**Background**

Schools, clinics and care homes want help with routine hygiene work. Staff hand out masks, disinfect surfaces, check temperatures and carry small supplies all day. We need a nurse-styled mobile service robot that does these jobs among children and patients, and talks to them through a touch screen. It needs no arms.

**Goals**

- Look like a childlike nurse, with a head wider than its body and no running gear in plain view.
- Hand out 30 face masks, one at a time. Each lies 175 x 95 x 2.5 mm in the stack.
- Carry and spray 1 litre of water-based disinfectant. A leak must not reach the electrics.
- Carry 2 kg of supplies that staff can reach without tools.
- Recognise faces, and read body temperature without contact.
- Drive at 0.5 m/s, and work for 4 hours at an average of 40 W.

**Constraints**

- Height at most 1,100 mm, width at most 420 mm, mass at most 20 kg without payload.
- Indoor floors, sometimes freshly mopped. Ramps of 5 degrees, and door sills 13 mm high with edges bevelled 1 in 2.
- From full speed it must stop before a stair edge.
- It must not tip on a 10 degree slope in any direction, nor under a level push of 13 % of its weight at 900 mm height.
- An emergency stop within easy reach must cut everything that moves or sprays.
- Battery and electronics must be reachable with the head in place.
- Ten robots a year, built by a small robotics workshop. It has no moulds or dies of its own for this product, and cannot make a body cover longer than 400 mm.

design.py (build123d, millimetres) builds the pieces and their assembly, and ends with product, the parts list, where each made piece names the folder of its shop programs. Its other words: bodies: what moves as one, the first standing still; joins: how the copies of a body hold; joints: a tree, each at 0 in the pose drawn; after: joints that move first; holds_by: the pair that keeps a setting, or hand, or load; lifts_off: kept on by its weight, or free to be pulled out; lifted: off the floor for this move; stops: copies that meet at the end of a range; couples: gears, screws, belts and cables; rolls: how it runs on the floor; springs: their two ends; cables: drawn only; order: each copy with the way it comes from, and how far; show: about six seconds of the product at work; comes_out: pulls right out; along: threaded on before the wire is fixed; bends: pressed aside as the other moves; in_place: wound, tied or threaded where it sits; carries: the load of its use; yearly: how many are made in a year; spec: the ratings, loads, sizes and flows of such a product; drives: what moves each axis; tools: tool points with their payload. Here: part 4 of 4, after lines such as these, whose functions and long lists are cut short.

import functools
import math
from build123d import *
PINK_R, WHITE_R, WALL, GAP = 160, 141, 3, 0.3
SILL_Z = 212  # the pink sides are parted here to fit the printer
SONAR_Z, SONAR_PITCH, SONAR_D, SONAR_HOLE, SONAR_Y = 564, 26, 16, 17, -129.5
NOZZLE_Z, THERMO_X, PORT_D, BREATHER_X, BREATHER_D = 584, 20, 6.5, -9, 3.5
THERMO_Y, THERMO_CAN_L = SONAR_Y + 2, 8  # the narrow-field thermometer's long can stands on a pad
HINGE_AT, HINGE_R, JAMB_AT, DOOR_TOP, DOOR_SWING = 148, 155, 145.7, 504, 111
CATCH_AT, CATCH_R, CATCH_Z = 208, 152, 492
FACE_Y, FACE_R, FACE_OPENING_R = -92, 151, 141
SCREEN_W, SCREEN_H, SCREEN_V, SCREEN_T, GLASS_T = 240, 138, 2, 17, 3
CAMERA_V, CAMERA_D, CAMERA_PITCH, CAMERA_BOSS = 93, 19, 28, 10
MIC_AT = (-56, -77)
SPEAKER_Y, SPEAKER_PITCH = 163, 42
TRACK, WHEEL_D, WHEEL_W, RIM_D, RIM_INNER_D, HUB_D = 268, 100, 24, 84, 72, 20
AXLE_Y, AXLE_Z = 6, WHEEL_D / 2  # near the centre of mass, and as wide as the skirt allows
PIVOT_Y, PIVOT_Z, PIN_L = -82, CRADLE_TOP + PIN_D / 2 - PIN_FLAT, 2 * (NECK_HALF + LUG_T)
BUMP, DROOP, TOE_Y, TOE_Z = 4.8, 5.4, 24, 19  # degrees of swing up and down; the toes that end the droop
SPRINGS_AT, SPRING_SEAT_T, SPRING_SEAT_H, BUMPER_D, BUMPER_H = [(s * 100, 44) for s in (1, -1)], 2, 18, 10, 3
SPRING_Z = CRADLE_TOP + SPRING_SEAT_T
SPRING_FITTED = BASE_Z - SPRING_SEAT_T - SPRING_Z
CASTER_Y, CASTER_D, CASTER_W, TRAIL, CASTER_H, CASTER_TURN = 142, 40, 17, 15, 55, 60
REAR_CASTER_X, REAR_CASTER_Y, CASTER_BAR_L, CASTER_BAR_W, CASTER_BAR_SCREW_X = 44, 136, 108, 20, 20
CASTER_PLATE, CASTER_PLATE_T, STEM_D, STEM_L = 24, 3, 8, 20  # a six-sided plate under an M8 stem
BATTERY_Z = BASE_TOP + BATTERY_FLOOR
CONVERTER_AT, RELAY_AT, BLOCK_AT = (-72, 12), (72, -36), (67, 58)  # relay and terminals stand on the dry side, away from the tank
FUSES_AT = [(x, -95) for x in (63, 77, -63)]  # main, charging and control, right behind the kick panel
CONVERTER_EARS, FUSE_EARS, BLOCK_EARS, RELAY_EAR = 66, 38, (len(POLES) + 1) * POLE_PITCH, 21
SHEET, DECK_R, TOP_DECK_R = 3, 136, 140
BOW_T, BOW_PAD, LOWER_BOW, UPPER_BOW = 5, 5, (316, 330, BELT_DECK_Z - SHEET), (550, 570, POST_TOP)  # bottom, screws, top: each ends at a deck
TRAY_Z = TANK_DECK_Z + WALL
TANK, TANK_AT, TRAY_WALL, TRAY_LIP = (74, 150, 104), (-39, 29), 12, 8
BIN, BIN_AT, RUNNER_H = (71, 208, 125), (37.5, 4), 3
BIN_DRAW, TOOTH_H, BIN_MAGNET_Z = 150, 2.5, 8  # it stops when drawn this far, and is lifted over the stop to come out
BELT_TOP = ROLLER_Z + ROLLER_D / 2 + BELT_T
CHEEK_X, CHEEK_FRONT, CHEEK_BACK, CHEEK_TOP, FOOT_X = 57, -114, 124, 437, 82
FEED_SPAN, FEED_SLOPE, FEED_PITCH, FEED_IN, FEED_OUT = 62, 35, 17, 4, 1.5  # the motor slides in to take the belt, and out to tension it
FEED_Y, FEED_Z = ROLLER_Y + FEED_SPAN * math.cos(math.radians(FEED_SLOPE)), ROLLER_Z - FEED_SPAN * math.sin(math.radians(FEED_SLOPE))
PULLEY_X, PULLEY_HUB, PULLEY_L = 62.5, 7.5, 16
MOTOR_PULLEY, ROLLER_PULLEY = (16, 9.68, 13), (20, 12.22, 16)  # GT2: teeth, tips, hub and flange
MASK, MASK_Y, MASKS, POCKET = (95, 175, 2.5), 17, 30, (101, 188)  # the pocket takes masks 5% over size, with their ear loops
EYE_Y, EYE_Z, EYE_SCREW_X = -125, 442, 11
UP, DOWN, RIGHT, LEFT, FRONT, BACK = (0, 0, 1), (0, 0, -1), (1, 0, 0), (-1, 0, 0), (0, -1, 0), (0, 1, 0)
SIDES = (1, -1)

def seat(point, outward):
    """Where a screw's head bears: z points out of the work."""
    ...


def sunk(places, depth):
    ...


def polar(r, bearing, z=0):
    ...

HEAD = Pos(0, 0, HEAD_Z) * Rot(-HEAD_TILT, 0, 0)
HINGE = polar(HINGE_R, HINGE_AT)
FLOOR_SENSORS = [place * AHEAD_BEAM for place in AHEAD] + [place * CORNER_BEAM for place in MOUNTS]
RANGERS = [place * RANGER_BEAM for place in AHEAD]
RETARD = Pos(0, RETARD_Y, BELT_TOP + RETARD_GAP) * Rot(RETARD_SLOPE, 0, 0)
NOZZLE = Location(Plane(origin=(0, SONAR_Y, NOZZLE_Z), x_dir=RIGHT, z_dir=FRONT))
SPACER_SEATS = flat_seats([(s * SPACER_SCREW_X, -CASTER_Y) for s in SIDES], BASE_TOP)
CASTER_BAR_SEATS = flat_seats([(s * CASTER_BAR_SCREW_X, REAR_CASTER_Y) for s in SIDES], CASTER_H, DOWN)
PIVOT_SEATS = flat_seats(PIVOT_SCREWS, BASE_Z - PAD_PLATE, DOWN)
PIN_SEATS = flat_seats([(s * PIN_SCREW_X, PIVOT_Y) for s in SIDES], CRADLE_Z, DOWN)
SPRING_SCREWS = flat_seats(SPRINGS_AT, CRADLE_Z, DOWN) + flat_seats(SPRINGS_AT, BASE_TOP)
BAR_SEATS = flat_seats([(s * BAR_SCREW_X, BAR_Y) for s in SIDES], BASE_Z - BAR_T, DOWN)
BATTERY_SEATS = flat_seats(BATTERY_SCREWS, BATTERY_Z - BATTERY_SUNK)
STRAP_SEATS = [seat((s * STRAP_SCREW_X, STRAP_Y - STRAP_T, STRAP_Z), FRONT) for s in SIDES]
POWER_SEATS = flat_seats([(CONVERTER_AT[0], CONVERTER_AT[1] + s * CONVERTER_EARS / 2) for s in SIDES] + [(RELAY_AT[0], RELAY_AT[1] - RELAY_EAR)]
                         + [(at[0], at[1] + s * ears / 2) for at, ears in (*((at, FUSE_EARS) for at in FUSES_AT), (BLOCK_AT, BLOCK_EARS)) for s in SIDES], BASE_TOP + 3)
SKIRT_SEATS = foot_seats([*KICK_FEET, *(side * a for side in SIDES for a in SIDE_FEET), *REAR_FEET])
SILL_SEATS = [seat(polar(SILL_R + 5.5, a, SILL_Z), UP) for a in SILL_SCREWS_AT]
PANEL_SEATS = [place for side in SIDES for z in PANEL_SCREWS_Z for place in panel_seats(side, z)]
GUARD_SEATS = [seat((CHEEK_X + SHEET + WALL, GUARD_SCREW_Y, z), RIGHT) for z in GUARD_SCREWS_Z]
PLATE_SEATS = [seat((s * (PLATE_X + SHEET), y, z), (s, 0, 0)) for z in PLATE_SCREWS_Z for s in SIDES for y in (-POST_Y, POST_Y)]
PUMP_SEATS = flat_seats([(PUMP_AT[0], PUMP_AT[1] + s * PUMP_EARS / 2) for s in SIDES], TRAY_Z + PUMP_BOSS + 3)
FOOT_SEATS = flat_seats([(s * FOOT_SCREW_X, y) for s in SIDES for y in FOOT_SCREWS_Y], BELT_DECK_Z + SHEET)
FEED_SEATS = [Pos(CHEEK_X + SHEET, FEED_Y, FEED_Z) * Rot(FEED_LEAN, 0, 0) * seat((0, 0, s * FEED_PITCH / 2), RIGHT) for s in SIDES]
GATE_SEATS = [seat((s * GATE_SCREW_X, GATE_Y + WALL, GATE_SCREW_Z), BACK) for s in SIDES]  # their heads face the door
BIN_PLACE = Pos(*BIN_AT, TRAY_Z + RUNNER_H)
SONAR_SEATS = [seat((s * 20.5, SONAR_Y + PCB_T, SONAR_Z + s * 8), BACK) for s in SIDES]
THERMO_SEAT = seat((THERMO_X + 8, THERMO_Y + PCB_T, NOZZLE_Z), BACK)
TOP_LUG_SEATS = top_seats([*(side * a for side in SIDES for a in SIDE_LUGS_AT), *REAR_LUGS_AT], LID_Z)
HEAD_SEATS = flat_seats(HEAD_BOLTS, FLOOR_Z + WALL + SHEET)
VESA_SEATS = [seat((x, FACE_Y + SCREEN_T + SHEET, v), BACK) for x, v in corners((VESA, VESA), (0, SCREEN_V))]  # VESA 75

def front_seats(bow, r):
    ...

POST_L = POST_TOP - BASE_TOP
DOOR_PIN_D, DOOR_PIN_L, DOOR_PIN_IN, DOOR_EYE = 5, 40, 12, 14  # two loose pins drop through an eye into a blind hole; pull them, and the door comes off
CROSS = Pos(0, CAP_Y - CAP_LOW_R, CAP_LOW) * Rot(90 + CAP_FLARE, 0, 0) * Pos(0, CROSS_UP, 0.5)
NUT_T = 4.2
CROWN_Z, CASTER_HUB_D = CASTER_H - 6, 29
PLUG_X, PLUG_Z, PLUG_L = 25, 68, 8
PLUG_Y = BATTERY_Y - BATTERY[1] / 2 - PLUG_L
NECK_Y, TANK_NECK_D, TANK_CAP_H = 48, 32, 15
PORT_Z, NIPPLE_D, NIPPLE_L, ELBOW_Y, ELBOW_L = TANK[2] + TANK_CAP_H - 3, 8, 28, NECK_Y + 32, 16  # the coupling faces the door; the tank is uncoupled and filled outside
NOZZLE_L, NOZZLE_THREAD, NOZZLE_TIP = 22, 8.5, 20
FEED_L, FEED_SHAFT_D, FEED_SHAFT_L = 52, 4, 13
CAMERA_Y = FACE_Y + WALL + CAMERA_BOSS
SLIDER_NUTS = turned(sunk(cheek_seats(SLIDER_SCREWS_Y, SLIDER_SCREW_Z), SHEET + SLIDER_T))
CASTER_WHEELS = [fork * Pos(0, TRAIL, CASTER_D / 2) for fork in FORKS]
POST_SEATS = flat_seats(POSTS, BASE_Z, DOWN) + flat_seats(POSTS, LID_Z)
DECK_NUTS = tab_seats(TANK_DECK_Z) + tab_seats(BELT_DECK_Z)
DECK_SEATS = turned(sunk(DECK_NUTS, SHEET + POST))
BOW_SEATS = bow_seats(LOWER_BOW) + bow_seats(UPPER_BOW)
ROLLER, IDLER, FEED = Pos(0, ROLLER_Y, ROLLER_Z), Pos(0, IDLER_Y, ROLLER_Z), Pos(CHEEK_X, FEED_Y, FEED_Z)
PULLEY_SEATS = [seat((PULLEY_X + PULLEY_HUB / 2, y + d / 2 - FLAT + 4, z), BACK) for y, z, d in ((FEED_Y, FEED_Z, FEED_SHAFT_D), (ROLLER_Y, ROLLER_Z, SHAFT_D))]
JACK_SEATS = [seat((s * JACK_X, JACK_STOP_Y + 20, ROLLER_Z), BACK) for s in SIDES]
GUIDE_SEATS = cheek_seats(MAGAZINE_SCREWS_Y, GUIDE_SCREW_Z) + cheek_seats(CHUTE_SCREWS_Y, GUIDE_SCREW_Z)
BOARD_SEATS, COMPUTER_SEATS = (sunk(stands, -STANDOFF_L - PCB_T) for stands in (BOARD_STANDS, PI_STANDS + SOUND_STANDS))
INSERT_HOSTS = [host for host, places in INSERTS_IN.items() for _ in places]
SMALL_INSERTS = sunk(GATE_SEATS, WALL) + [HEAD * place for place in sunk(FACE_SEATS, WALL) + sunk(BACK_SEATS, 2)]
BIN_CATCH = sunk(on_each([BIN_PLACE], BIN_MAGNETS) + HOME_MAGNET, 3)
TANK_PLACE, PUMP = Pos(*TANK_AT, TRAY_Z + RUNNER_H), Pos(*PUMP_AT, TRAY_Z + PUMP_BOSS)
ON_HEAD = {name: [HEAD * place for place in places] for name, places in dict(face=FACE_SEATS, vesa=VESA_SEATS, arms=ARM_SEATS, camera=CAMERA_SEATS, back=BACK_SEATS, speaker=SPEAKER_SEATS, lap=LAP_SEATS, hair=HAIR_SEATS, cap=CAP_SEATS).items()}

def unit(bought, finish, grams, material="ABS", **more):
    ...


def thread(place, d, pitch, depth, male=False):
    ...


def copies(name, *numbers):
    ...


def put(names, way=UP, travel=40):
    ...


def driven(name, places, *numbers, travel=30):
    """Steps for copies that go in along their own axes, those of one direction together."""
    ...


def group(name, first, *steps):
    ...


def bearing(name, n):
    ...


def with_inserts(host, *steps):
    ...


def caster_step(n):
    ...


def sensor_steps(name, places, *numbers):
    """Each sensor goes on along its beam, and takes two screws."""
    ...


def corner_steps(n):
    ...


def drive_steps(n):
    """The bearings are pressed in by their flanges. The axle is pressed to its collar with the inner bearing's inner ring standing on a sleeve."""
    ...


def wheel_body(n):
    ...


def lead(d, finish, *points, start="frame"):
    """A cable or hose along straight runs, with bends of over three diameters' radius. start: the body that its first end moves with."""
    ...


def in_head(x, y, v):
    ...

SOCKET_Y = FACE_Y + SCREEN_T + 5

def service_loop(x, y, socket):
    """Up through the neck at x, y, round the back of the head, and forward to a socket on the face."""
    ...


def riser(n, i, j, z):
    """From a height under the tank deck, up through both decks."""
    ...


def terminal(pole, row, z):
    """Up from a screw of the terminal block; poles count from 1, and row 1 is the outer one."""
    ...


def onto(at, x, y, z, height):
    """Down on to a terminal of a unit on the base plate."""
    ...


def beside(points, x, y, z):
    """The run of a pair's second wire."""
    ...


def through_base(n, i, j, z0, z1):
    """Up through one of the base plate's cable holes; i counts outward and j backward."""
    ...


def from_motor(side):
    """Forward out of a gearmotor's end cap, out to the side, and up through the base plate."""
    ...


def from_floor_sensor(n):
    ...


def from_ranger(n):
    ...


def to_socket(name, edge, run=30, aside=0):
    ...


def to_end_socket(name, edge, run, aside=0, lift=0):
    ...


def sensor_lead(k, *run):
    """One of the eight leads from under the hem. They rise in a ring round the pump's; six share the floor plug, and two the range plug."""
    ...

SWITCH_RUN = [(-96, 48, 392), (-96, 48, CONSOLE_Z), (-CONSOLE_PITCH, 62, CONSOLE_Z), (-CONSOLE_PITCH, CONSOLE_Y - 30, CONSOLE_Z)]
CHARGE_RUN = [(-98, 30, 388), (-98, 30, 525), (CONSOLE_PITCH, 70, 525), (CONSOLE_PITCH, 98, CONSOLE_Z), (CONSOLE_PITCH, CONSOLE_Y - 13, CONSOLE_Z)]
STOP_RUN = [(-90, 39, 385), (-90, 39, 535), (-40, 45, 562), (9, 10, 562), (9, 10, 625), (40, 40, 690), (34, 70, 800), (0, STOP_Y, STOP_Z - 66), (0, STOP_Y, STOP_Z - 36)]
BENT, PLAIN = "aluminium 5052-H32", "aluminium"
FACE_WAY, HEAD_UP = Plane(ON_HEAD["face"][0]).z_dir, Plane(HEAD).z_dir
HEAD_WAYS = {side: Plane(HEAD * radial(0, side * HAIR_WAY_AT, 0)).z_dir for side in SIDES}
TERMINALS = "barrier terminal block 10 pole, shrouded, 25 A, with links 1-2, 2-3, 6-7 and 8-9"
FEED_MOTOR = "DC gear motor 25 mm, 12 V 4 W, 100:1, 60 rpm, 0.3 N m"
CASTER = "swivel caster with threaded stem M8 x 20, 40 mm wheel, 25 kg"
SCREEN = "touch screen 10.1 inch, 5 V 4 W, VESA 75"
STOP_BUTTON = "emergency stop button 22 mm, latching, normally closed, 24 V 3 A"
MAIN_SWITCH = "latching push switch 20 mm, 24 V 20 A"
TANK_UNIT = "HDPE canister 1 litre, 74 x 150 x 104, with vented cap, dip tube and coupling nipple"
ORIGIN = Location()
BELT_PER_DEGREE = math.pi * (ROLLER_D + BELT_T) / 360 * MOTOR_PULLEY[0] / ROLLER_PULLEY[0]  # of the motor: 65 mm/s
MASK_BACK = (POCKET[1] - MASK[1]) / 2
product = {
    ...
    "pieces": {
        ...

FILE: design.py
        "Wheel bearing outer ring": unit("flanged ball bearing F608-2RS 8x22x7", "steel", 10, "steel"),
        "Wheel bearing inner ring": unit("flanged ball bearing F608-2RS 8x22x7", "steel", 3, "steel"),
        "Roller bearing outer ring": unit("flanged ball bearing F688-2RS 8x16x5", "steel", 3, "steel"),
        "Roller bearing inner ring": unit("flanged ball bearing F688-2RS 8x16x5", "steel", 1.2, "steel"),
        "Tyre": unit("solid rubber tyre 100 x 24, bore 84", "black rubber", 62, "rubber"),
        "Wheel key": unit("parallel key DIN 6885 A 3x3x8", "steel", 0.5, "steel"),
        "End washer": unit("large washer 4.3 x 16 x 1, stainless", "steel", 1.4, "stainless steel"),
        "Idler shim": unit("shim washer 8.1 x 10.4 x 0.8", "steel", 0.2, "stainless steel"),
        "Caster plate": unit(CASTER, "zinc steel", 35, "steel", threads=[thread(Pos(0, 0, CASTER_H + STEM_L), STEM_D, 1.25, STEM_L, male=True)]),
        "Caster fork": unit(CASTER, "zinc steel", 32, "steel"),
        "Caster wheel": unit(CASTER, "light grey plastic", 9, "PP"),
        "Caster tread": unit(CASTER, "black rubber", 11, "rubber"),
        "Battery": unit("LiFePO4 battery 12.8 V 15 Ah with protection board, thermistor and XT60 socket", "black plastic", 1750),
        "Converter": unit("DC-DC converter 12 V to 5 V 5 A, potted", "black plastic", 55),
        "Main fuse": unit("covered mini blade fuse holder with fuse 15 A", "black plastic", 22),
        "Charging fuse": unit("covered mini blade fuse holder with fuse 5 A", "black plastic", 22),
        "Control fuse": unit("covered mini blade fuse holder with fuse 3 A", "black plastic", 22),
        "Relay": unit("sealed relay 12 V 30 A with coil diode", "black plastic", 34),
        "Terminal block": unit(TERMINALS, "black plastic", 80),
        "Terminal link": unit(TERMINALS, "brass", 0.6, "brass"),
        "Base grommet": unit("rubber grommet for 20 mm hole, 4 mm panel", "black rubber", 1.5, "rubber"),
        "Grommet": unit("rubber grommet for 20 mm hole, 3 mm panel", "black rubber", 1.4, "rubber"),
        "Slot nut": unit("T-slot nut M5 with spring ball, for 6 mm slot", "zinc steel", 2, "steel", threads=[thread(Pos(0, 0, -0.5), 5, 0.8, NUT_T)]),
        "Tank": unit(TANK_UNIT, "white plastic", 78, "HDPE", threads=[thread(Pos(0, NECK_Y, TANK[2] + TANK_CAP_H - 6), TANK_NECK_D, 3, 8, male=True)]),
        "Tank cap": unit(TANK_UNIT, "blue plastic", 10, "PP", threads=[thread(Pos(0, NECK_Y, TANK[2] + TANK_CAP_H - 6), TANK_NECK_D, 3, 8)]),
        "Tank coupling": unit("valved quick coupling, elbow, push-in for 6 mm tube", "white plastic", 8, "PP"),
        "Pump": unit("diaphragm pump 12 V 6 W, 2 bar, push-in ports for 6 mm tube", "white plastic", 85),
        "Nozzle": unit("mist nozzle M6 with check valve, push-in for 6 mm tube", "black plastic", 3, "PP", threads=[thread(Pos(0, 0, NOZZLE_THREAD), 6, 1, NOZZLE_THREAD, male=True)]),
        "Feed gearmotor": unit(FEED_MOTOR, "steel", 88, "steel", threads=[thread(seat((0, 0, s * FEED_PITCH / 2), RIGHT), 3, 0.5, 5) for s in SIDES]),
        "Feed gearmotor shaft": unit(FEED_MOTOR, "steel", 2, "steel"),
        "Motor pulley": unit("timing pulley GT2 16 teeth, bore 4", PLAIN, 4, "aluminium", threads=[thread(seat((PULLEY_HUB / 2, MOTOR_PULLEY[2] / 2, 0), BACK), 3, 0.5, 4.5)]),
        "Roller pulley": unit("timing pulley GT2 20 teeth, bore 8", PLAIN, 5, "aluminium", threads=[thread(seat((PULLEY_HUB / 2, 8, 0), BACK), 3, 0.5, 4)]),
        "Timing belt": unit("timing belt GT2 160 x 6, closed", "black rubber", 2, "rubber"),
        "Conveyor belt": unit("endless polyurethane conveyor belt 480 x 100 x 1", "black rubber", 58, "rubber"),
        "Mask": unit("face mask 175 x 95", "light blue plastic", 3, "fabric", prop=True),
        "Mask stack": unit("stack of face masks 175 x 95", "light blue plastic", 3 * (MASKS - 1), "fabric", prop=True),
        "Outlet sensor": unit("infrared reflex sensor module 5 V", "blue plastic", 3, "FR4"),
        "Floor sensor": unit("infrared distance sensor Sharp GP2Y0A41, 40 to 300 mm, 5 V", "black plastic", 4),
        "Range finder": unit("time-of-flight distance sensor module VL53L1X, 27 degrees, 40 to 1300 mm, 5 V", "black plastic", 2, "FR4"),
        "Ultrasonic module": unit("ultrasonic distance sensor HC-SR04, 5 V", "dark grey plastic", 9, "FR4"),
        "Thermometer": unit("infrared thermometer module MLX90614-ACC, 35 degree field, 5 V", "dark grey plastic", 3, "FR4"),
        "Computer": unit("single-board computer Raspberry Pi 4 with heat sink, 5 V 3 A", "green plastic", 52, "FR4"),
        "Sound card": unit("USB sound module with 3 W amplifier, 5 V", "green plastic", 8, "FR4"),
        "Screen": unit(SCREEN, "black plastic", 330, threads=[thread(place, 4, 0.7, 7) for place in sunk(VESA_SEATS, SHEET)]),
        "Screen panel": unit(SCREEN, "#4a55a8 plastic", 140, "LCD laminate"),  # the display, which comes bedded in the screen's own case
        "Camera": unit("USB camera module 38 x 38 with M12 lens, 5 V", "black plastic", 20, "FR4"),
        "Microphone": unit("electret microphone capsule 9.7 mm", "black plastic", 1, "aluminium"),
        "Speaker": unit("loudspeaker 52 mm, 4 ohm 3 W", "black plastic", 55, "steel"),
        "Stop button": unit(STOP_BUTTON, "yellow plastic", 26, threads=[thread(ORIGIN, 22, 1.5, 24, male=True)]),
        "Stop mushroom": unit(STOP_BUTTON, "red plastic", 10),
        "Stop button nut": unit("panel nut M22 x 1.5", "black plastic", 2, threads=[thread(Pos(0, 0, 5), 22, 1.5, 5)]),
        "Main switch": unit(MAIN_SWITCH, "steel", 24, "stainless steel", threads=[thread(ORIGIN, 20, 1, 20, male=True)]),
        "Main switch nut": unit("panel nut M20 x 1", "steel", 5, "steel", threads=[thread(Pos(0, 0, 4), 20, 1, 4)]),
        "Face screw": {"bought": "ISO7380 M3x8", "finish": "blackened steel"},
        **{name: {"bought": size} for size, names in {
            "ISO7380 M3x6": ["Gearmotor screw", "Feed motor screw", "Board screw", "Tray screw", "Foot screw", "Sill screw", "Guard screw"],
            "ISO7380 M3x8": ["Gate screw", "Back cover screw"],
            "ISO7380 M4x6": ["Bracket screw", "Power part screw", "Battery tray screw"],
            "ISO7380 M4x8": ["Sensor mount screw", "Slider screw", "Screen screw"],
            "ISO7380 M4x10": ["End screw", "Pivot block screw", "Sensor bar screw", "Strap screw", "Panel screw", "Top deck screw", "Screen frame screw"],
            "ISO7380 M4x12": ["Pivot pin screw", "Skirt screw"],
            "ISO7380 M5x8": ["Frame screw"],
            "ISO7380 M5x10": ["Bow screw"],
            "ISO7380 M5x16": ["Post screw", "Block screw", "Spacer screw"],
            "ISO7380 M5x25": ["Deck screw"],
            "ISO4762 M4x30": ["Caster bar screw"],
            "ISO4762 M5x20": ["Head bolt"],
            "ISO7045 M2.5x6": ["Computer screw"],
            "ISO4026 M3x4": ["Pulley set screw"],
            "ISO4026 M4x6": ["Coupling set screw"],
            "ISO4026 M4x8": ["Roller set screw"],
            "ISO4026 M4x20": ["Tracking screw"],
            "TAPPING 2.2x6.5": ["Sensor screw", "Camera screw", "Outlet sensor screw", "Range finder screw"],
            "TAPPING 2.9x9.5": ["Pump screw", "Guide screw", "Speaker screw", "Floor sensor screw"],
            "TAPPING 2.9x13": ["Side piece screw"],
            "TAPPING 3.5x13": ["Front screw", "Lap screw", "Cap screw", "Spring seat screw"],
            "TAPPING 3.5x16": ["Apron screw"],
            "ISO4035 M6": ["Nozzle nut"],
            "ISO4035 M8x1": ["Charging socket nut"],
            "JACK 5.5x2.1": ["Charging socket"],
            "DIN6799 6": ["Axle clip"],
            "ISO2338 5x40": ["Door pin"],
            "MAGNET 10x3": ["Door magnet", "Bin magnet"],
            "FOOT 10x3": ["Bumper"],
            "INSERT M3x5": ["M3 insert"],
            "INSERT M4x8": ["M4 insert"],
            "CLINCH M4": ["Slider nut"],
            "CLINCH M5": ["Head nut", "Deck nut"],
            "STANDOFF M3x8": ["Board standoff"],
            "STANDOFF M2.5x8": ["Computer standoff"],
        }.items() for name in names},
    },
    "bodies": {
        "frame": ["Base plate-1"],
        "cradle": ["Drive cradle-1", "Pivot pin-1", *(f"{name}-{n}" for name, count in (
            ("Pivot pin screw", 2), ("Motor bracket", 2), ("Bracket screw", 4), ("Drive gearmotor", 2), ("Gearmotor screw", 8), ("Bearing block", 2), ("Block screw", 4),
            ("Wheel bearing outer ring", 4), ("Spring seat", 2), ("Spring seat screw", 2)) for n in range(1, count + 1))],
        "left wheel": wheel_body(1),
        "right wheel": wheel_body(2),
        "front fork": ["Caster fork-1"],
        "front caster wheel": ["Caster wheel-1", "Caster tread-1"],
        "left rear fork": ["Caster fork-2"],
        "left rear caster wheel": ["Caster wheel-2", "Caster tread-2"],
        "right rear fork": ["Caster fork-3"],
        "right rear caster wheel": ["Caster wheel-3", "Caster tread-3"],
        "motor pulley": ["Feed gearmotor shaft-1", "Motor pulley-1", "Pulley set screw-1"],
        "drive roller": ["Drive shaft-1", "Drive roller-1", "Roller set screw-1", "Roller pulley-1", "Pulley set screw-2", *copies("Roller bearing inner ring", 1, 2)],
        "idler": ["Idler roller-1", *copies("Roller bearing outer ring", 3, 4)],
        "mask": ["Mask-1"],
        "door": ["Door-1", "Door pin-2", "Door magnet-1"],
        "bin": ["Supplies bin-1", *copies("Bin magnet", 1, 2)],
    },
    "joins": [
        *[[f"Wheel bearing outer ring-{n}", f"Bearing block-{(n + 1) // 2}", "press"] for n in range(1, 5)],
        *[[f"Wheel bearing inner ring-{n}", f"Axle-{(n + 1) // 2}", "press"] for n in range(1, 5)],
        *[[f"Tyre-{n}", f"Wheel rim-{n}", "glue"] for n in (1, 2)],
        *[[f"End screw-{n}", f"Axle-{n}", "glue"] for n in (1, 2)],
        *[[f"Pivot pin screw-{n}", "Pivot pin-1", "glue"] for n in (1, 2)],
        ["Caster plate-1", "Caster spacer-1", "glue"], *[[f"Caster plate-{n}", "Caster bar-1", "glue"] for n in (2, 3)],
        *[[f"Coupling set screw-{n}", f"Coupling-{(n + 1) // 2}", "glue"] for n in range(1, 5)],
        *[[f"Gearmotor screw-{n}", f"Drive gearmotor-{(n + 3) // 4}", "glue"] for n in range(1, 9)],
        *[[f"Bracket screw-{n}", "Drive cradle-1", "glue"] for n in range(1, 5)],
        *[[f"Block screw-{n}", f"Bearing block-{(n + 1) // 2}", "glue"] for n in range(1, 5)],
        *[[f"Pulley set screw-{n}", f"{host} pulley-1", "glue"] for n, host in enumerate(("Motor", "Roller"), 1)],
        *[[f"Feed motor screw-{n}", "Feed gearmotor-1", "glue"] for n in (1, 2)],
        *[[f"Tracking screw-{n}", "Idler shaft-1", "glue"] for n in (1, 2)],
        *[[f"Axle clip-{n}", f"Axle-{n}", "snap"] for n in (1, 2)],
        ["Battery pad-1", "Battery strap-1", "glue"], ["Gate lip-1", "Gate plate-1", "glue"], ["Drain tube-1", "Drip tray-1", "glue"],
        *[[f"Bumper-{n}", f"Spring seat-{n + 2}", "glue"] for n in (1, 2)],
        ["Roller bearing outer ring-1", "Motor cheek-1", "press"], ["Roller bearing outer ring-2", "Plain cheek-1", "press"],
        *[[f"Roller bearing inner ring-{n}", "Drive shaft-1", "press"] for n in (1, 2)],
        *[[f"Roller bearing outer ring-{n}", "Idler roller-1", "press"] for n in (3, 4)],
        *[[f"M4 insert-{n}", host, "press"] for n, host in enumerate(INSERT_HOSTS, 1)],
        *[[f"M3 insert-{n + 1}", f"{host}-1", "press"] for n, host in enumerate(["Gate plate"] * 2 + ["Head lower shell", "Head upper shell"] * 4)],
        *[[name, "Board plate-1", "press"] for name in copies("Board standoff", *range(1, 5))],
        *[[name, "Computer plate-1", "press"] for name in copies("Computer standoff", *range(1, 7))],
        *[[name, "Slider bed-1", "press"] for name in copies("Slider nut", *range(1, 5))],
        *[[name, "Top deck-1", "press"] for name in copies("Head nut", *range(1, 5))],
        *[[f"Deck nut-{n}", "Tank deck-1" if n < 5 else "Conveyor deck-1", "press"] for n in range(1, 9)],
        ["Door pin-1", "Rear skirt-1", "rests"], ["Door pin-2", "Door-1", "rests"],
        *[[f"Bin magnet-{n}", host, "glue"] for n, host in enumerate(("Supplies bin-1", "Supplies bin-1", "Drip tray-1"), 1)],
        ["Door magnet-1", "Door-1", "glue"], ["Door magnet-2", "Rear panel-1", "glue"],
        ["Cross-1", "Cap-1", "glue"], ["Microphone-1", "Face plate-1", "glue"],
        ["Tank-1", "Drip tray-1", "rests"], ["Tank coupling-1", "Tank cap-1", "snap"], ["Follower-1", "Mask stack-1", "rests"],
    ],

    "joints": [
        # The cradle swings when the floor is uneven; on a level floor that takes lifting
        {"name": "suspension", "type": "hinge", "on": "frame", "moves": "cradle", "at": [0, PIVOT_Y, PIVOT_Z], "axis": RIGHT, "range": [-DROOP, BUMP], "lifted": True},
        {"name": "left wheel", "type": "hinge", "on": "cradle", "moves": "left wheel", "at": [TRACK / 2, AXLE_Y, AXLE_Z], "axis": RIGHT},
        {"name": "right wheel", "type": "hinge", "on": "cradle", "moves": "right wheel", "at": [-TRACK / 2, AXLE_Y, AXLE_Z], "axis": RIGHT},
        {"name": "front swivel", "type": "hinge", "on": "frame", "moves": "front fork", "at": [0, -CASTER_Y, CROWN_Z], "axis": UP},
        {"name": "front caster wheel", "type": "hinge", "on": "front fork", "moves": "front caster wheel", "at": tuple(CASTER_WHEELS[0].position), "axis": tuple(Plane(CASTER_WHEELS[0]).x_dir)},
        {"name": "left rear swivel", "type": "hinge", "on": "frame", "moves": "left rear fork", "at": [REAR_CASTER_X, REAR_CASTER_Y, CROWN_Z], "axis": UP},
        {"name": "left rear caster wheel", "type": "hinge", "on": "left rear fork", "moves": "left rear caster wheel", "at": tuple(CASTER_WHEELS[1].position), "axis": RIGHT},
        {"name": "right rear swivel", "type": "hinge", "on": "frame", "moves": "right rear fork", "at": [-REAR_CASTER_X, REAR_CASTER_Y, CROWN_Z], "axis": UP},
        {"name": "right rear caster wheel", "type": "hinge", "on": "right rear fork", "moves": "right rear caster wheel", "at": tuple(CASTER_WHEELS[2].position), "axis": RIGHT},
        {"name": "conveyor motor", "type": "hinge", "on": "frame", "moves": "motor pulley", "at": tuple(FEED.position), "axis": RIGHT},
        {"name": "drive roller", "type": "hinge", "on": "frame", "moves": "drive roller", "at": tuple(ROLLER.position), "axis": RIGHT},
        {"name": "idler", "type": "hinge", "on": "frame", "moves": "idler", "at": tuple(IDLER.position), "axis": RIGHT},
        {"name": "mask", "type": "slide", "on": "frame", "moves": "mask", "at": [0, MASK_Y, BELT_TOP], "axis": FRONT, "range": [-MASK_BACK, 130], "comes_out": True},
        # The hand swings the door; shut, it is held by the two magnets
        {"name": "door", "type": "hinge", "on": "frame", "moves": "door", "at": [HINGE.X, HINGE.Y, SILL_Z], "axis": DOWN, "range": [0, DOOR_SWING], "holds_by": "hand"},
        # The bin rests on its runners; home, it is held by a pair of magnets
        {"name": "bin", "type": "slide", "on": "frame", "moves": "bin", "at": tuple(BIN_PLACE.position), "axis": BACK, "range": [0, BIN_DRAW], "lifts_off": True, "after": {"door": DOOR_SWING}},
    ],
    "stops": [
        {"joint": "suspension", "at": -DROOP, "between": ["Drive cradle-1", "Pivot block-1"]},
        {"joint": "suspension", "at": BUMP, "between": ["Spring seat-1", "Bumper-1"]},
        {"joint": "door", "at": 0, "between": ["Door-1", "Rear panel-1"]},
        {"joint": "door", "at": DOOR_SWING, "between": ["Door-1", "Left side panel-1"]},
        *[{"joint": "bin", "at": end, "between": ["Supplies bin-1", "Drip tray-1"]} for end in (0, BIN_DRAW)],
        {"joint": "mask", "at": -MASK_BACK, "between": ["Mask-1", "Magazine-1"]},
    ],
    "springs": [{"copy": f"Cradle spring-{n}", "from": ["cradle", [x, y, SPRING_Z]], "to": ["frame", [x, y, SPRING_Z + SPRING_FITTED]]} for n, (x, y) in enumerate(SPRINGS_AT, 1)],
    "bends": [["Gate lip-1", "Mask-1"]],
    "couples": [
        {"follows": "drive roller", "drive": "conveyor motor", "between": ["Roller pulley-1", "Motor pulley-1"], "belt": "Timing belt-1"},
        {"follows": "idler", "drive": "drive roller", "between": ["Idler roller-1", "Drive roller-1"], "belt": "Conveyor belt-1"},
    ],
    # The controller keeps to 0.5 m/s forward and 0.2 in reverse, and starts at 0.4 m/s2. For an edge or an obstacle it brakes at 1.5 m/s2: 103 mm with the sensors' delay.
    # On a descent of more than 1.5 degrees it keeps to 0.3 m/s; it reads the slope from the board's tilt sensor, corrected for the wheels' own acceleration.
    # It stops when the wheels' current shows that they push against something, and shorts the motors when the stop button is hit.
    # The spur gears turn back: without power about 17 N pushes the robot aside, and it is parked on a level floor.
    "drives": [
        {"joint": "left wheel", "by": ["Drive gearmotor-1", "Drive gearmotor shaft-1"], "rated": 1.5, "peak": 2.5, "speed": 570, "brake": False},
        {"joint": "right wheel", "by": ["Drive gearmotor-2", "Drive gearmotor shaft-2"], "rated": 1.5, "peak": 2.5, "speed": 570, "brake": False},
        {"joint": "conveyor motor", "by": ["Feed gearmotor-1", "Feed gearmotor shaft-1"], "rated": 0.3, "peak": 0.8, "speed": 360, "brake": False},
    ],
    "rolls": {"along": FRONT, "wheels": [["left wheel", "Tyre-1"], ["right wheel", "Tyre-2"], ["left rear caster wheel", "Caster tread-2"], ["right rear caster wheel", "Caster tread-3"]]},
    "tools": [{"on": "Supplies bin-1", "at": [*BIN_AT, TRAY_Z + BIN[2] / 2], "payload_kg": 2}],
    "carries": [{"on": ["Supplies bin-1"], "newtons": 20}, {"on": ["Tank-1"], "newtons": 10}],
    # Battery rail, 12.8 V: battery, XT60 plug, 15 A main fuse, pole 5, main switch, and back to the switched poles 6 and 7; minus is poles 1 to 3; 2.5 mm2 wire.
    #   The charging socket (14.6 V, 3 A) joins it ahead of the switch, through pole 4 and its own 5 A fuse.
    # Control rail, 12.8 V: from pole 7 through the 3 A control fuse to poles 8 and 9. They feed the converter, J11 of the control board, and stop button, pole 10 and relay coil.
    # Motor rail, 12.8 V, 12.2 A at most: from pole 6 through the relay to J1 (XT30, 15 A) of the control board, and back by its own wire to pole 1.
    #   Left and right gearmotor (3.2 A rated): bridges Q3 to Q10, which shunts and comparators U3 and U4 limit to 5 A, that is 2.5 N m;
    #   sockets J2 and J3 (VH, 10 A), one six-core cable each.
    #   Conveyor gearmotor (1.2 A peak): resettable fuse F1, switch Q1, socket J4. Pump (1 A peak): resettable fuse F2, switch Q2, socket J5.
    # Logic rail, 5 V, 5 A: from the converter to the computer, which stays on when the stop button is hit.
    #   From the 5 V pins of its header: the screen (0.8 A). Over its USB ports, 0.8 A of the 1.2 A allowed: touch, camera and sound module.
    # Sensor rail, 5 V, 0.2 A of 0.5: from the control rail by the board's switching regulator U6, so it stays on too; the processor module's own regulator is not used.
    #   It feeds that module, the encoders, tilt sensor (U7), ultrasonic module (J6), thermometer (J7), outlet sensor (J8), six floor sensors (J9, read by U5) and two range finders (J10).
    # The leads into the head loop 120 to 150 to the rear, so that the face can be taken off and unplugged.
    # Each lead on the terminal block is a single wire; each other cable has two or more cores, and is drawn to one terminal of each part
    "cables": [
        lead(4, "red", (PLUG_X + 4, PLUG_Y, BATTERY_Z + PLUG_Z), (PLUG_X + 4, -104, BATTERY_Z + PLUG_Z), *onto(FUSES_AT[0], 0, -9, BATTERY_Z + PLUG_Z, 24)),  # battery plus to main fuse
        lead(4, "black", (PLUG_X - 4, PLUG_Y, BATTERY_Z + PLUG_Z), (PLUG_X - 4, -112, BATTERY_Z + PLUG_Z), (72, -112, 168), (60, -60, 164), *terminal(1, -1, 160)[::-1]),  # battery minus
        lead(4, "black", *terminal(1, 1, 122), (98, 13, 122), *riser(0, -1.3, -0.7, 160), *to_socket("supply", -1, 30, -2.5)),  # motor rail's return
        lead(2.5, "black", *terminal(2, -1, 168), *onto(RELAY_AT, -8, 6, 168, 30)),  # minus to relay coil
        lead(3, "black", *terminal(2, 1, 173), *onto(CONVERTER_AT, 1.5, -16.5, 173, 18)),  # minus to converter
        lead(2.5, "green", *terminal(3, 1, 125), (81, 46, 125), (81, 101, 125), *onto(BLOCK_AT, 0, BLOCK_EARS / 2, 125, 5)),  # minus to the base plate
        lead(2.5, "black", *terminal(3, -1, 178), (-62, 17, 178), (-90, 10, 165), *riser(1, 0.6, -1.7, 165), *CHARGE_RUN),  # charging socket's minus
        lead(2.5, "red", *terminal(4, -1, 182), (-62, 21, 182), (-90, 14, 169), *riser(1, -0.3, -1.8, 169), *beside(CHARGE_RUN, 2, -2, 2)),  # charging socket's plus
        lead(3, "red", *terminal(4, 1, 140), (80, 26, 146), *onto(FUSES_AT[1], 0, 9, 150, 24)),  # to charging fuse
        lead(3, "red", *onto(FUSES_AT[0], 2, 9, 125, 24)[::-1], *onto(FUSES_AT[1], 0, -9, 125, 24)),  # main fuse to charging fuse
        lead(4, "red", *terminal(5, 1, 156), (67, 16, 156), (71, -42, 156), *onto(FUSES_AT[0], -1.8, 9, 157, 24)),  # battery plus, from the main fuse
        lead(4, "red", *terminal(5, -1, 178), (-60, 37, 178), *riser(1, -1.6, 0.2, 178), *beside(SWITCH_RUN, 0, -3, -3)),  # to main switch
        lead(4, "red", *terminal(6, -1, 183), (-60, 47, 183), *riser(1, -0.8, 1.4, 183), *beside(SWITCH_RUN, -2, 1, 2)),  # from main switch
        lead(4, "red", *terminal(6, 1, 136), (90, 30, 136), (90, 0, 136), *onto(RELAY_AT, 8, 6, 136, 30)),  # to relay contact
        lead(2.5, "red", *terminal(7, 1, 174), (66, -84, 174), *onto(FUSES_AT[2], 0, -9, 174, 24)),  # to control fuse
        lead(2.5, "red", *terminal(8, 1, 178), (70, -78, 178), *onto(FUSES_AT[2], 0, 9, 178, 24)),  # from control fuse
        lead(3, "red", *terminal(8, -1, 173), *onto(CONVERTER_AT, -1.5, -13.5, 173, 18)),  # to converter
        lead(2.5, "red", *terminal(9, 1, 160), (112, 86, 170), *riser(0, 0.9, 1.6, 180), *to_end_socket("control", 1, 8)),  # to control board
        lead(2, "yellow", *terminal(9, -1, 190), (-66, 32, 190), *riser(1, -1.3, -1.1, 190), *STOP_RUN),  # to stop button
        lead(2, "yellow", *terminal(10, -1, 193), (-66, 34, 193), *riser(1, 0, -0.6, 193), *beside(STOP_RUN, 1.6, 1.6, 1.6)),  # from stop button
        lead(2, "yellow", *terminal(10, 1, 166), (77, 70, 166), (77, 0, 166), *onto(RELAY_AT, -8, -6, 166, 30)),  # to relay coil
        lead(4, "red", *onto(RELAY_AT, 8, -6, 143, 30)[::-1], (92, 40, 143), *riser(0, -1, 0.8, 165), *to_socket("supply", -1, 30, 2.5)),  # motor rail
        lead(5, "black", *onto(CONVERTER_AT, 0, 15, 150, 18)[::-1], *riser(1, 1, 0.8, 150), (-116, 50, 390), (-116, 50, 417), (-116, 27, 417)),  # 5 V to computer
        lead(5, "grey", *from_motor(1), (108, 4, 150), *riser(0, 1.5, 0.1, 160), *to_socket("left wheel", -1), start="cradle"),
        lead(5, "grey", *from_motor(-1), (-97, -20, 184), (60, -12, 184), (98, 4, 184), *riser(0, 0.3, -1.4, 184), *to_socket("right wheel", -1), start="cradle"),
        sensor_lead(0, *from_floor_sensor(1), (72, -90, 50), *through_base(0, 0.1, -1.8, 60, 160)),
        sensor_lead(1, *from_floor_sensor(2), (-72, -90, 50), *through_base(1, 0.1, -1.8, 60, 192)),
        sensor_lead(2, *from_floor_sensor(3), (108, -50, 46), *through_base(0, 1.5, -0.9, 56, 160)),
        sensor_lead(3, *from_floor_sensor(4), (-108, -50, 46), *through_base(1, 1.5, -0.9, 56, 195), (60, -24, 195)),
        sensor_lead(4, *from_floor_sensor(5), (50, 86, 58), *through_base(2, -0.8, 0, 66, 198), (70, 20, 198), (120, 6, 188)),
        sensor_lead(5, *from_floor_sensor(6), (-80, 88, 50), *through_base(2, 0.8, 0, 58, 198), (56, 14, 198), (90, -13, 188)),
        sensor_lead(6, *from_ranger(1), (76, -88, 44), *through_base(0, 1.2, 1.2, 48, 160)),
        sensor_lead(7, *from_ranger(2), (-76, -88, 44), *through_base(1, 1.2, 1.2, 48, 198), (60, -18, 201), (98, -4, 192)),
        lead(4, "grey", (CHEEK_X - FEED_L, FEED_Y, FEED_Z), (-12, FEED_Y, FEED_Z), (-12, 15, 372), (80, 15, 372), (84, -20, 374), *to_socket("conveyor", -1, 44)),
        lead(4, "grey", (-16, -76, 253), (-16, -76, 275), (-16, -111, 275), (79, -108, 275), (79, -18, 275), *riser(2, 0, 0, 275), *to_socket("pump", -1)),
        lead(3, "grey", (0, SONAR_Y + 8, 557.5), (0, -60, 557.5), *to_socket("sonar", 1, 40)),
        lead(3, "grey", (18, THERMO_Y + 7, NOZZLE_Z), (18, -100, NOZZLE_Z), (60, -30, 566), *to_socket("thermometer", 1, 48)),
        lead(3, "grey", (-11, EYE_Y, EYE_Z + 7), (-11, EYE_Y, 510), (70, -5, 528), *to_socket("outlet", 1, 32)),
        lead(4, "blue", (-119, -21, 492.5), (-119, -21, 532), (0, -20, 532), (70, 40, 560), *to_socket("usb", 1, 55)),  # computer to control board
        lead(6, "black", (-116, 27, 431.5), (-116, 52, 431.5), (-134, 48, 475), (-134, 36, 556), (-10, 8, 556), *service_loop(-10, 8, (-10, SOCKET_Y, SCREEN_V))),  # video
        lead(4, "black", (-127, -21, 492.5), (-127, -21, 548), (7, -8, 548), *service_loop(7, -8, (7, SOCKET_Y, SCREEN_V))),  # touch
        lead(3, "red", (-123, -26.5, 416), (-138, -26.5, 416), (-138, -32, 540), (-20, -30, 540), (14, 2, 540), *service_loop(14, 2, (14, SOCKET_Y, SCREEN_V))),  # screen supply
        lead(4, "black", (-119, -3, 492.5), (-119, -3, 570), (0, 0, 570), *service_loop(0, 0, (0, CAMERA_Y + 6, CAMERA_V))),  # camera
        lead(3, "black", (-127, -3, 492.5), (-127, -3, 514), (-134, 34, 514), (-134, 36, 480.5), (-118.6, 36, 480.5)),  # sound module
        lead(3, "black", (-117.5, 54, 504.5), (-117.5, 54, 574), (0, 13, 574), (0, 13, 622), in_head(0, 105, -60), in_head(0, 105, 0), in_head(0, SPEAKER_Y - 20, 0)),  # speaker
        lead(3, "black", (-117.5, 38, 504.5), (-117.5, 38, 538), (-80, -10, 560), (-8, -10, 560), (-8, -10, 625), in_head(-30, 40, MIC_AT[1]), in_head(MIC_AT[0], 40, MIC_AT[1]), in_head(MIC_AT[0], FACE_Y + WALL + 6, MIC_AT[1])),  # microphone
        lead(6, "white", (TANK_PLACE * Pos(-ELBOW_L, ELBOW_Y, PORT_Z)).position, (-80.5, 109, 331), (-80.5, 109, 288), (-80.5, 20, 288), (-81, -42, 305), (-60, -69, 305), (-60, -69, 261)),  # suction hose
        lead(6, "white", (-60, -83, 261), (-60, -83, 290), (-68, -94, 325), (-68, -94, 540), (-50, -75, 580), (0, -75, NOZZLE_Z), (0, SONAR_Y + NOZZLE_L, NOZZLE_Z)),  # pressure hose
    ],
    "order": [
        {"put": ["Base plate-1"]},
        put(copies("Base grommet", 1, 2, 3)),
        group("front caster", "Caster spacer-1", caster_step(1)), put("@front caster", DOWN, 70), *driven("Spacer screw", SPACER_SEATS),
        group("rear casters", "Caster bar-1", caster_step(2), caster_step(3)), put("@rear casters", DOWN, 70), *driven("Caster bar screw", CASTER_BAR_SEATS, travel=60),
        *[group(f"spring seat {n}", f"Spring seat-{n + 2}", put(f"Bumper-{n}", DOWN)) for n in (1, 2)], put("@spring seat 1", DOWN), put("@spring seat 2", DOWN), *driven("Spring seat screw", SPRING_SCREWS, 3, 4),
        # The cradle is built on the bench. Its neck slides in over the pivot block's toes, and the whole is drawn up against the springs.
        group("pivot", "Pivot block-1", put("Pivot pin-1", RIGHT, 130)),
        group("cradle", "Drive cradle-1", put(copies("Spring seat", 1, 2)), *driven("Spring seat screw", SPRING_SCREWS, 1, 2), *drive_steps(1), *drive_steps(2),
              put("@pivot", FRONT, 60), *driven("Pivot pin screw", PIN_SEATS), put(copies("Cradle spring", 1, 2))),
        put("@cradle", DOWN, 90), *driven("Pivot block screw", PIVOT_SEATS),
        group("sensor bar", "Sensor bar-1", *sensor_steps("Floor sensor", FLOOR_SENSORS, 1, 2), *sensor_steps("Range finder", RANGERS, 1, 2)), put("@sensor bar", DOWN, 80), *driven("Sensor bar screw", BAR_SEATS),
        *[step for n in (1, 2, 3, 4) for step in corner_steps(n)],
        put(["Converter-1", "Main fuse-1", "Charging fuse-1", "Control fuse-1", "Relay-1"]), put(["Terminal block-1", *copies("Terminal link", 1, 2, 3, 4)]), *driven("Power part screw", POWER_SEATS, travel=60),
        with_inserts("Battery tray-1"), put("@Battery tray-1", UP, 100), *driven("Battery tray screw", BATTERY_SEATS, travel=100),
        # The frame is built on the bench: the posts are laid against the decks' tabs, and bolted through from outside.
        group("conveyor deck", "Conveyor deck-1", *driven("Deck nut", DECK_NUTS, 5, 6, 7, 8), put(copies("Grommet", 4, 5, 6, 7))),
        group("tray", "Drip tray-1", put("Bin magnet-3", BACK), put("Pump-1"), *driven("Pump screw", PUMP_SEATS)),
        group("frame", "Tank deck-1", *driven("Deck nut", DECK_NUTS, 1, 2, 3, 4), put(copies("Grommet", 1, 2, 3)), put("@tray"), put(copies("Tray screw", 1, 2, 3, 4)),
              put(copies("Post", 1, 2), LEFT, 60), *driven("Deck screw", DECK_SEATS, 1, 2), put("@conveyor deck", RIGHT, 120), *driven("Deck screw", DECK_SEATS, 5, 6),
              put(copies("Post", 3, 4), RIGHT, 60), *driven("Deck screw", DECK_SEATS, 3, 4, 7, 8)),
        put("@frame", UP, 120), *driven("Post screw", POST_SEATS, 1, 2, 3, 4), put("Drain tube-1", DOWN, 200),
        *[put(copies("Slot nut", *level_), UP, POST_L) for level_ in (range(1, 7), range(7, 13))],
        put("Lower bow-1", FRONT, 80), *driven("Bow screw", BOW_SEATS, 1, 2),
        group("drive roller", "Drive roller-1", put("Drive shaft-1", RIGHT, 150), put("Roller set screw-1", BACK)),
        group("idler", "Idler roller-1", put(bearing("Roller", 4), LEFT), put("Idler shaft-1", RIGHT, 140), put(bearing("Roller", 3), RIGHT), put("Idler shim-1", RIGHT), put("Idler shim-2", LEFT)),
        group("motor cheek", "Motor cheek-1", put(bearing("Roller", 1), LEFT), put("Grommet-8", RIGHT), put(["Feed gearmotor-1", "Feed gearmotor shaft-1"], LEFT), *driven("Feed motor screw", FEED_SEATS)),
        group("gate", "Gate plate-1", *driven("M3 insert", SMALL_INSERTS, 1, 2), put("Gate lip-1", -Plane(RETARD).z_dir)),
        group("magazine", "Magazine-1", put("@gate", FRONT), *driven("Gate screw", GATE_SEATS)),
        group("chute", "Chute-1", put("Outlet sensor-1"), put("Outlet sensor screw-1")),
        group("slider", "Slider bed-1", *driven("Slider nut", SLIDER_NUTS)),
        group("conveyor", "Plain cheek-1", put(bearing("Roller", 2), RIGHT), put("@slider", RIGHT), put(copies("Slider screw", 3, 4), LEFT), put("@drive roller", RIGHT), put("@idler", BACK),
              put("Conveyor belt-1", RIGHT, 140), put("@motor cheek", RIGHT, 90), put(copies("Slider screw", 1, 2), RIGHT), *driven("Tracking screw", JACK_SEATS),
              put(["Motor pulley-1", "Roller pulley-1"], RIGHT), *driven("Pulley set screw", PULLEY_SEATS),
              {"put": ["Timing belt-1"], "in_place": "wound"},  # the closed belt is laid on with the motor slid in; its screws, clear of the pulley, are then tightened
              put("Belt guard-1", UP, 80), *driven("Guard screw", GUARD_SEATS), put("@chute", FRONT), put("@magazine"), *driven("Guide screw", GUIDE_SEATS)),
        {"put": ["@conveyor"], "path": [[0, 0, 3], [0, -260, 0]]}, *driven("Foot screw", FOOT_SEATS), put("Mask-1", UP, 100), put("Mask stack-1", UP, 90), put("Follower-1"),
        group("control", "Board plate-1", put(copies("Board standoff", *range(1, 5)), LEFT), put("Control board-1", RIGHT), *driven("Board screw", BOARD_SEATS)),
        group("computer", "Computer plate-1", put(copies("Computer standoff", *range(1, 7)), RIGHT), put(["Computer-1", "Sound card-1"], LEFT), *driven("Computer screw", COMPUTER_SEATS)),
        put("@control", RIGHT), put("@computer", LEFT), *driven("Frame screw", PLATE_SEATS),
        group("sensors", "Sensor bow-1", put(["Ultrasonic module-1", "Thermometer-1"], BACK), *driven("Sensor screw", SONAR_SEATS + [THERMO_SEAT]), put("Nozzle nut-1", FRONT), put("Nozzle-1", BACK)),
        put("@sensors", FRONT, 80), *driven("Bow screw", BOW_SEATS, 3, 4),
        with_inserts("Rear skirt-1"), put("@Rear skirt-1", BACK, 60), *driven("Skirt screw", SKIRT_SEATS, 7, 8), *driven("Sill screw", SILL_SEATS),
        put("Torso front-1", FRONT, 130), *driven("Front screw", front_seats(UPPER_BOW, WHITE_R)),
        with_inserts("Rear panel-1", put("Door magnet-2", polar(1, CATCH_AT)), put(["Main switch-1", "Charging socket-1"], BACK), put(["Main switch nut-1", "Charging socket nut-1"], FRONT)),
        with_inserts("Panel rail-1"), with_inserts("Panel rail-2"),
        group("top deck", "Top deck-1", put(copies("Head nut", 1, 2, 3, 4), DOWN), put("@Panel rail-1", DOWN), put("@Panel rail-2", DOWN), put("@Rear panel-1", DOWN), *driven("Top deck screw", TOP_LUG_SEATS)),
        put("@top deck", UP, 120), *driven("Post screw", POST_SEATS, 5, 6, 7, 8), put("Torso top-1"),
        {"put": ["Tank-1", "Tank cap-1"], "path": [[0, 0, TRAY_LIP - RUNNER_H + 0.5], [0, 240, 0]]}, put("Tank coupling-1", BACK, 80),
        group("bin", "Supplies bin-1", *driven("Bin magnet", BIN_CATCH, 1, 2)), {"put": ["@bin"], "path": [[0, 0, RUNNER_H], [0, 280, 0]]},
        group("door", "Door-1", put("Door magnet-1", polar(-1, CATCH_AT))), put("@door", BACK, 60),
        {"put": ["Door pin-1"], "path": [[0, 0, DOOR_PIN_IN + DOOR_EYE + 1], [-6, -16, 0], [100, 0, 0]]},
        {"put": ["Door pin-2"], "path": [[0, 0, DOOR_PIN_IN + DOOR_EYE + 2], [-15, 0, 0], [0, -28, 0], [120, 0, 0]]},
        group("lower shell", "Head lower shell-1", *driven("M3 insert", SMALL_INSERTS, 3, 5, 7, 9)),
        put("@lower shell"), put("Head flange-1", UP, 260), *driven("Head bolt", HEAD_SEATS),
        group("upper shell", "Head upper shell-1", *driven("M3 insert", SMALL_INSERTS, 4, 6, 8, 10), put("Cap-1", HEAD_UP, 90), *driven("Cap screw", ON_HEAD["cap"]), put("Cross-1", Plane(HEAD * CROSS).z_dir),
              put(["Stop button-1", "Stop mushroom-1"], UP, 60), put("Stop button nut-1", DOWN, 60)),
        put("@upper shell", HEAD_UP, 100), *driven("Lap screw", ON_HEAD["lap"]),
        *[put(f"{name} side piece-1", HEAD_WAYS[side], 150) for name, side in zip(("Left", "Right"), SIDES)], *driven("Side piece screw", ON_HEAD["hair"], travel=300),
        group("screen", ["Screen-1", "Screen panel-1"], put("Screen frame-1", -FACE_WAY), *driven("Screen screw", ON_HEAD["vesa"])),
        with_inserts("Face plate-1", put("Camera-1", -FACE_WAY), *driven("Camera screw", ON_HEAD["camera"]), put("Microphone-1", -FACE_WAY), put("@screen", -FACE_WAY), *driven("Screen frame screw", ON_HEAD["arms"])),
        put("@Face plate-1", FACE_WAY, 80), *driven("Face screw", ON_HEAD["face"]),
        group("back cover", "Back cover-1", put("Speaker-1", FACE_WAY), *driven("Speaker screw", ON_HEAD["speaker"])),
        put("@back cover", -FACE_WAY), *driven("Back cover screw", ON_HEAD["back"]),
        # The covers go on last, and come off without disturbing frame or head.
        with_inserts("Left skirt-1"), with_inserts("Right skirt-1"), put("@Left skirt-1", polar(1, 100), 120), put("@Right skirt-1", polar(1, -100), 120), *driven("Skirt screw", SKIRT_SEATS, 3, 4, 5, 6),
        put("Upper skirt-1", FRONT, 150), *driven("Apron screw", front_seats(LOWER_BOW, WHITE_R)),
        put("Left side panel-1", polar(1, 110), 120), put("Right side panel-1", polar(1, -110), 120), *driven("Panel screw", PANEL_SEATS),
        put("Battery-1", FRONT, 330), group("strap", "Battery strap-1", put("Battery pad-1", BACK)), put("@strap", FRONT, 120), *driven("Strap screw", STRAP_SEATS),
        with_inserts("Kick panel-1"), put("@Kick panel-1", FRONT, 80), *driven("Skirt screw", SKIRT_SEATS, 1, 2),
    ],
    "show": [
        {"move": {"front swivel": 180 - CASTER_TURN, "roll": 60}, "seconds": 0.8},
        {"move": {"roll": 500, "front caster wheel": 1260}, "seconds": 1.8},
        {"move": {"conveyor motor": 700, "mask": 700 * BELT_PER_DEGREE}, "seconds": 2, "steady": True},
        {"move": {"door": 100}, "seconds": 0.9},
        {"move": {"bin": 120}, "seconds": 0.9},
    ],
    # The liquid is a water-based disinfectant. Its way is tank, dip tube, coupling, hose, pump, hose, nozzle; the flows name the two ends that are drawn solid
    "spec": {"grams": 15000, "size": [372, None, 978], "volts": 12.8, "watts": 40, "run_hours": 4, "flows": [
        {"of": "water", "bar": 0, "bore": 3, "in": tuple((TANK_PLACE * Pos(0, NECK_Y, 6)).position), "out": tuple((TANK_PLACE * Pos(2 - ELBOW_L, ELBOW_Y, PORT_Z)).position)},
        {"of": "water", "bar": 2, "bore": 0.8, "in": tuple((NOZZLE * Pos(0, 0, 2 - NOZZLE_L)).position), "out": tuple((NOZZLE * Pos(0, -1.8, NOZZLE_TIP - 1.9)).position)},
    ]},
}
